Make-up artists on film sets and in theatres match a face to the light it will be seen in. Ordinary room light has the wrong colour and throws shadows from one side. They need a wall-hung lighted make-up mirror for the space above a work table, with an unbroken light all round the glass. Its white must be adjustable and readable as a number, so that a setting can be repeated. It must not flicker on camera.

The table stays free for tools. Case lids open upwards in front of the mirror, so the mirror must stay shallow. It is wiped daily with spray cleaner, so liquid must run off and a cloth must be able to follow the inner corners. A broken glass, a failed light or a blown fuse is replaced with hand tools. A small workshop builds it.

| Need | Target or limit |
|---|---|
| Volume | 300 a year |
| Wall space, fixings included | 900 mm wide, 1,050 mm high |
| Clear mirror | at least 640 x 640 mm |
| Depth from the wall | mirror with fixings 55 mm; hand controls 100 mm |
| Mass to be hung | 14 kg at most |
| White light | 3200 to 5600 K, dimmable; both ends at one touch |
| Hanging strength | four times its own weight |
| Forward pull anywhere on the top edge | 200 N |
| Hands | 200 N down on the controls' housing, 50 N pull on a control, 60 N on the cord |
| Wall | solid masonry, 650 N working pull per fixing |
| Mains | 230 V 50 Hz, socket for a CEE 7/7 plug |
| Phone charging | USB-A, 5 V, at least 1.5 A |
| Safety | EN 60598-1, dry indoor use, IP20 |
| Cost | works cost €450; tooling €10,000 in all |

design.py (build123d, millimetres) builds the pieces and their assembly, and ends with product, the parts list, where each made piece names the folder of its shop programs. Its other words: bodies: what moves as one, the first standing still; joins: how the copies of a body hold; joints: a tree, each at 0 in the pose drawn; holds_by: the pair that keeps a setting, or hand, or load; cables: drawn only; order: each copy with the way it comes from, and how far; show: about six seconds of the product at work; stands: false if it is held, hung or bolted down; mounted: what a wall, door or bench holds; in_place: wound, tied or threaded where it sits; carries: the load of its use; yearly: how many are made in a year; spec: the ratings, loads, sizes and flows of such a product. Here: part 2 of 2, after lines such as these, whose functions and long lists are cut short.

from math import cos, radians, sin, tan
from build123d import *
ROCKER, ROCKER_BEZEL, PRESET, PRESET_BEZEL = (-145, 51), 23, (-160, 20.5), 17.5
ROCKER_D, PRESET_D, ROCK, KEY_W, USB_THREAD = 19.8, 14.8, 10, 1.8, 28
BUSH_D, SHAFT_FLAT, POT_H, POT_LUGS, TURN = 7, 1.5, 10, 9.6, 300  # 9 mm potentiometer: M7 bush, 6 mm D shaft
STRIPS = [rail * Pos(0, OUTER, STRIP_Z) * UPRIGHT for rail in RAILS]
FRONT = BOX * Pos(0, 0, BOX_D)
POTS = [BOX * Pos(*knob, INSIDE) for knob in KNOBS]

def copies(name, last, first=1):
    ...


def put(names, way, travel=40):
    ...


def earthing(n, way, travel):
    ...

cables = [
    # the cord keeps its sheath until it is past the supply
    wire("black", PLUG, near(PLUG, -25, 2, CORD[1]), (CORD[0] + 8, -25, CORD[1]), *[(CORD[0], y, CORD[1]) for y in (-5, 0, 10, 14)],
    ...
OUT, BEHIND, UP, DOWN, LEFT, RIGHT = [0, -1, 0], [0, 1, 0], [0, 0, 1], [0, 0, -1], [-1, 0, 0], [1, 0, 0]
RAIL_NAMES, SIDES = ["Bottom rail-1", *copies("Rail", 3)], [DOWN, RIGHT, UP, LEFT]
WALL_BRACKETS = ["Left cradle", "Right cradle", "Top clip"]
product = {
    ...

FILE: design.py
    "joints": [
        *[{"name": name, "type": "hinge", "on": "frame", "moves": f"{name} knob", "at": POTS[n].position, "axis": BEHIND,
           "range": [-TURN / 2, TURN / 2], "holds_by": [f"Potentiometer-{n + 1}", f"Pot shaft-{n + 1}"]}
          for n, name in enumerate(("colour", "brightness"))],
        {"name": "power", "type": "hinge", "on": "frame", "moves": "rocker", "at": (FRONT * Pos(ROCKER)).position, "axis": LEFT,
         "range": [0, 2 * ROCK], "holds_by": ["Mains switch-1", "Switch rocker-1"]},  # on at 0
        {"name": "preset", "type": "hinge", "on": "frame", "moves": "button", "at": (FRONT * Pos(PRESET)).position, "axis": RIGHT,
         "range": [-ROCK, ROCK], "holds_by": ["Preset switch-1", "Preset rocker-1"]},  # 3200 K, the knob's setting, 5600 K
    ],
    "cables": cables,
    "order": [
        *[{"group": f"lit rail {n + 1}", "steps": [
            {"put": [name]}, *[put(copies("Box stud", 4), UP, 60), put("Rail grommet-1", DOWN)] * (n == 0),
            put(f"Tail grommet-{n + 1}", BEHIND), put(f"LED strip-{n + 1}", STRIPS[n].z_axis.direction, 50)]}
          for n, name in enumerate(RAIL_NAMES)],
        {"group": "band", "steps": [{"put": ["Diffuser-1"]}, *[put(name, OUT) for name in copies("Diffuser", 4, 2)]]},
        {"group": "glass", "steps": [{"put": ["Mirror-1"]}, put("Safety film-1", BEHIND),
                                     *[put(f"Cushion-{n + 1}", way) for n, way in enumerate(SIDES)]]},
        {"group": "display", "steps": [
            {"put": ["Display board-1"]}, put(["Kelvin readout-1", "Percent readout-1"], OUT),
            *[put([f"Potentiometer-{n}", f"Pot shaft-{n}"], OUT) for n in (1, 2)]]},
        # studs, standoffs and clinch nuts go into the bare sheet, and are masked for the powder coat
        {"group": "front", "steps": [
            {"put": ["Cover-1"]}, put(copies("Weld standoff", 4), BEHIND, 70), put("Earth stud-2", LEFT), *earthing(2, RIGHT, 15),
            put("Window-1", BEHIND, 70), put(["Mains switch-1", "Switch rocker-1"], OUT),
            put(["Preset switch-1", "Preset rocker-1"], OUT), put("USB module-1", RIGHT, 50), put("USB nut-1", LEFT, 50),
            put("@display", BEHIND, 90), put(copies("Pot nut", 2), OUT), put(copies("Display screw", 4), BEHIND, 70),
            put(copies("Knob", 2), OUT), put(copies("Set screw", 2), RIGHT, 12)]},
        {"group": "base", "steps": [
            {"put": ["Chassis-1"]}, put(copies("Clinch nut", 2), RIGHT, 10), put(copies("Clinch nut", 4, 3), LEFT, 10),
            put(copies("Standoff", 4) + copies("Stud", 6) + ["Earth stud-1"], BEHIND), put("Strain relief-1", DOWN),
            put(["Control board-1", "Power supply-1", "Fused terminal block-1"], OUT, 70), put(copies("Washer", 6), OUT, 70),
            put(copies("Board screw", 4) + copies("Nut", 6), OUT, 70), *earthing(1, OUT, 70),
            {"put": copies("Cable tie", 3), "in_place": "tied"}]},
        # panel and box leave the works as one closed and tested unit
        {"group": "panel", "steps": [
            {"put": ["@band"]}, *[put(f"@lit rail {n + 1}", way, 60) for n, way in enumerate(SIDES)],
            put(copies("Corner bracket", 4) + copies("Strip connector", 4), BEHIND), put(copies("Bracket screw", 16), BEHIND),
            put("@glass", BEHIND), put("Back sheet-1", BEHIND), put(copies("Back screw", 20), BEHIND), put(copies("Bumper", 2), BEHIND),
            put("Spacer bar-1", DOWN), put("@base", DOWN), put(copies("Washer", 10, 7), DOWN, 15), put(copies("Nut", 10, 7), DOWN, 15),
            put("@front", OUT, 70), put(copies("Cover screw", 2), LEFT), put(copies("Cover screw", 4, 3), RIGHT)]},
        *[{"group": name, "steps": [{"put": [f"{name}-1"]}, put([f"Liner-{n}", f"Lip liner-{n}"], UP, 80), put(f"Pad-{n}", UP, 80)]}
          for n, name in enumerate(WALL_BRACKETS[:2], 1)],
        *[{"group": f"clip {n}", "steps": [{"put": [f"Top clip-{n}"]}, put([f"Liner-{n + 2}", f"Lip liner-{n + 2}"], DOWN)]}
          for n in (1, 2)],
        {"put": copies("Wall anchor", 6)},
        put("@Left cradle", OUT), put("@Right cradle", OUT), put(copies("Wall screw", 4), OUT, 130),
        put("@panel", UP, 90), put("@clip 1", UP), put("@clip 2", UP), put(copies("Wall screw", 6, 5), OUT, 130),
        put("Mains plug-1", OUT),  # it is moulded on its cord, which goes in with the strain relief
    ],
    "show": [
        {"move": {"power": 2 * ROCK}, "seconds": 0.4}, {"move": {"power": 0}, "seconds": 0.4}, {"light": True, "seconds": 1},
        {"move": {"colour": -120}, "seconds": 1}, {"move": {"colour": 90}, "seconds": 1.2},
        {"move": {"brightness": 150}, "seconds": 1.2},
        *[{"move": {"preset": a}, "seconds": 0.4} for a in (-ROCK, ROCK, 0)],
    ],
    "stands": False,
    "mounted": [*copies("Wall anchor", 6), *copies("Wall screw", 6), "Left cradle-1", "Right cradle-1", *copies("Top clip", 2)],
    "carries": [{"on": ["Liner-1", "Liner-2"], "newtons": 470}],  # four times the weight of panel and box
    "spec": {"volts": 230, "watts": 75, "ip": 20, "grams": 12000,
             # a hand that pulls the frame, leans on the box, or tugs a knob or the cord
             "loads": [{"on": "Rail-2", "newtons": 200, "way": OUT}, {"on": "Cover-1", "newtons": 200, "way": DOWN},
                       {"on": "Knob-2", "newtons": 50, "way": OUT}, {"on": "Strain relief-1", "newtons": 60, "way": DOWN}]},
}
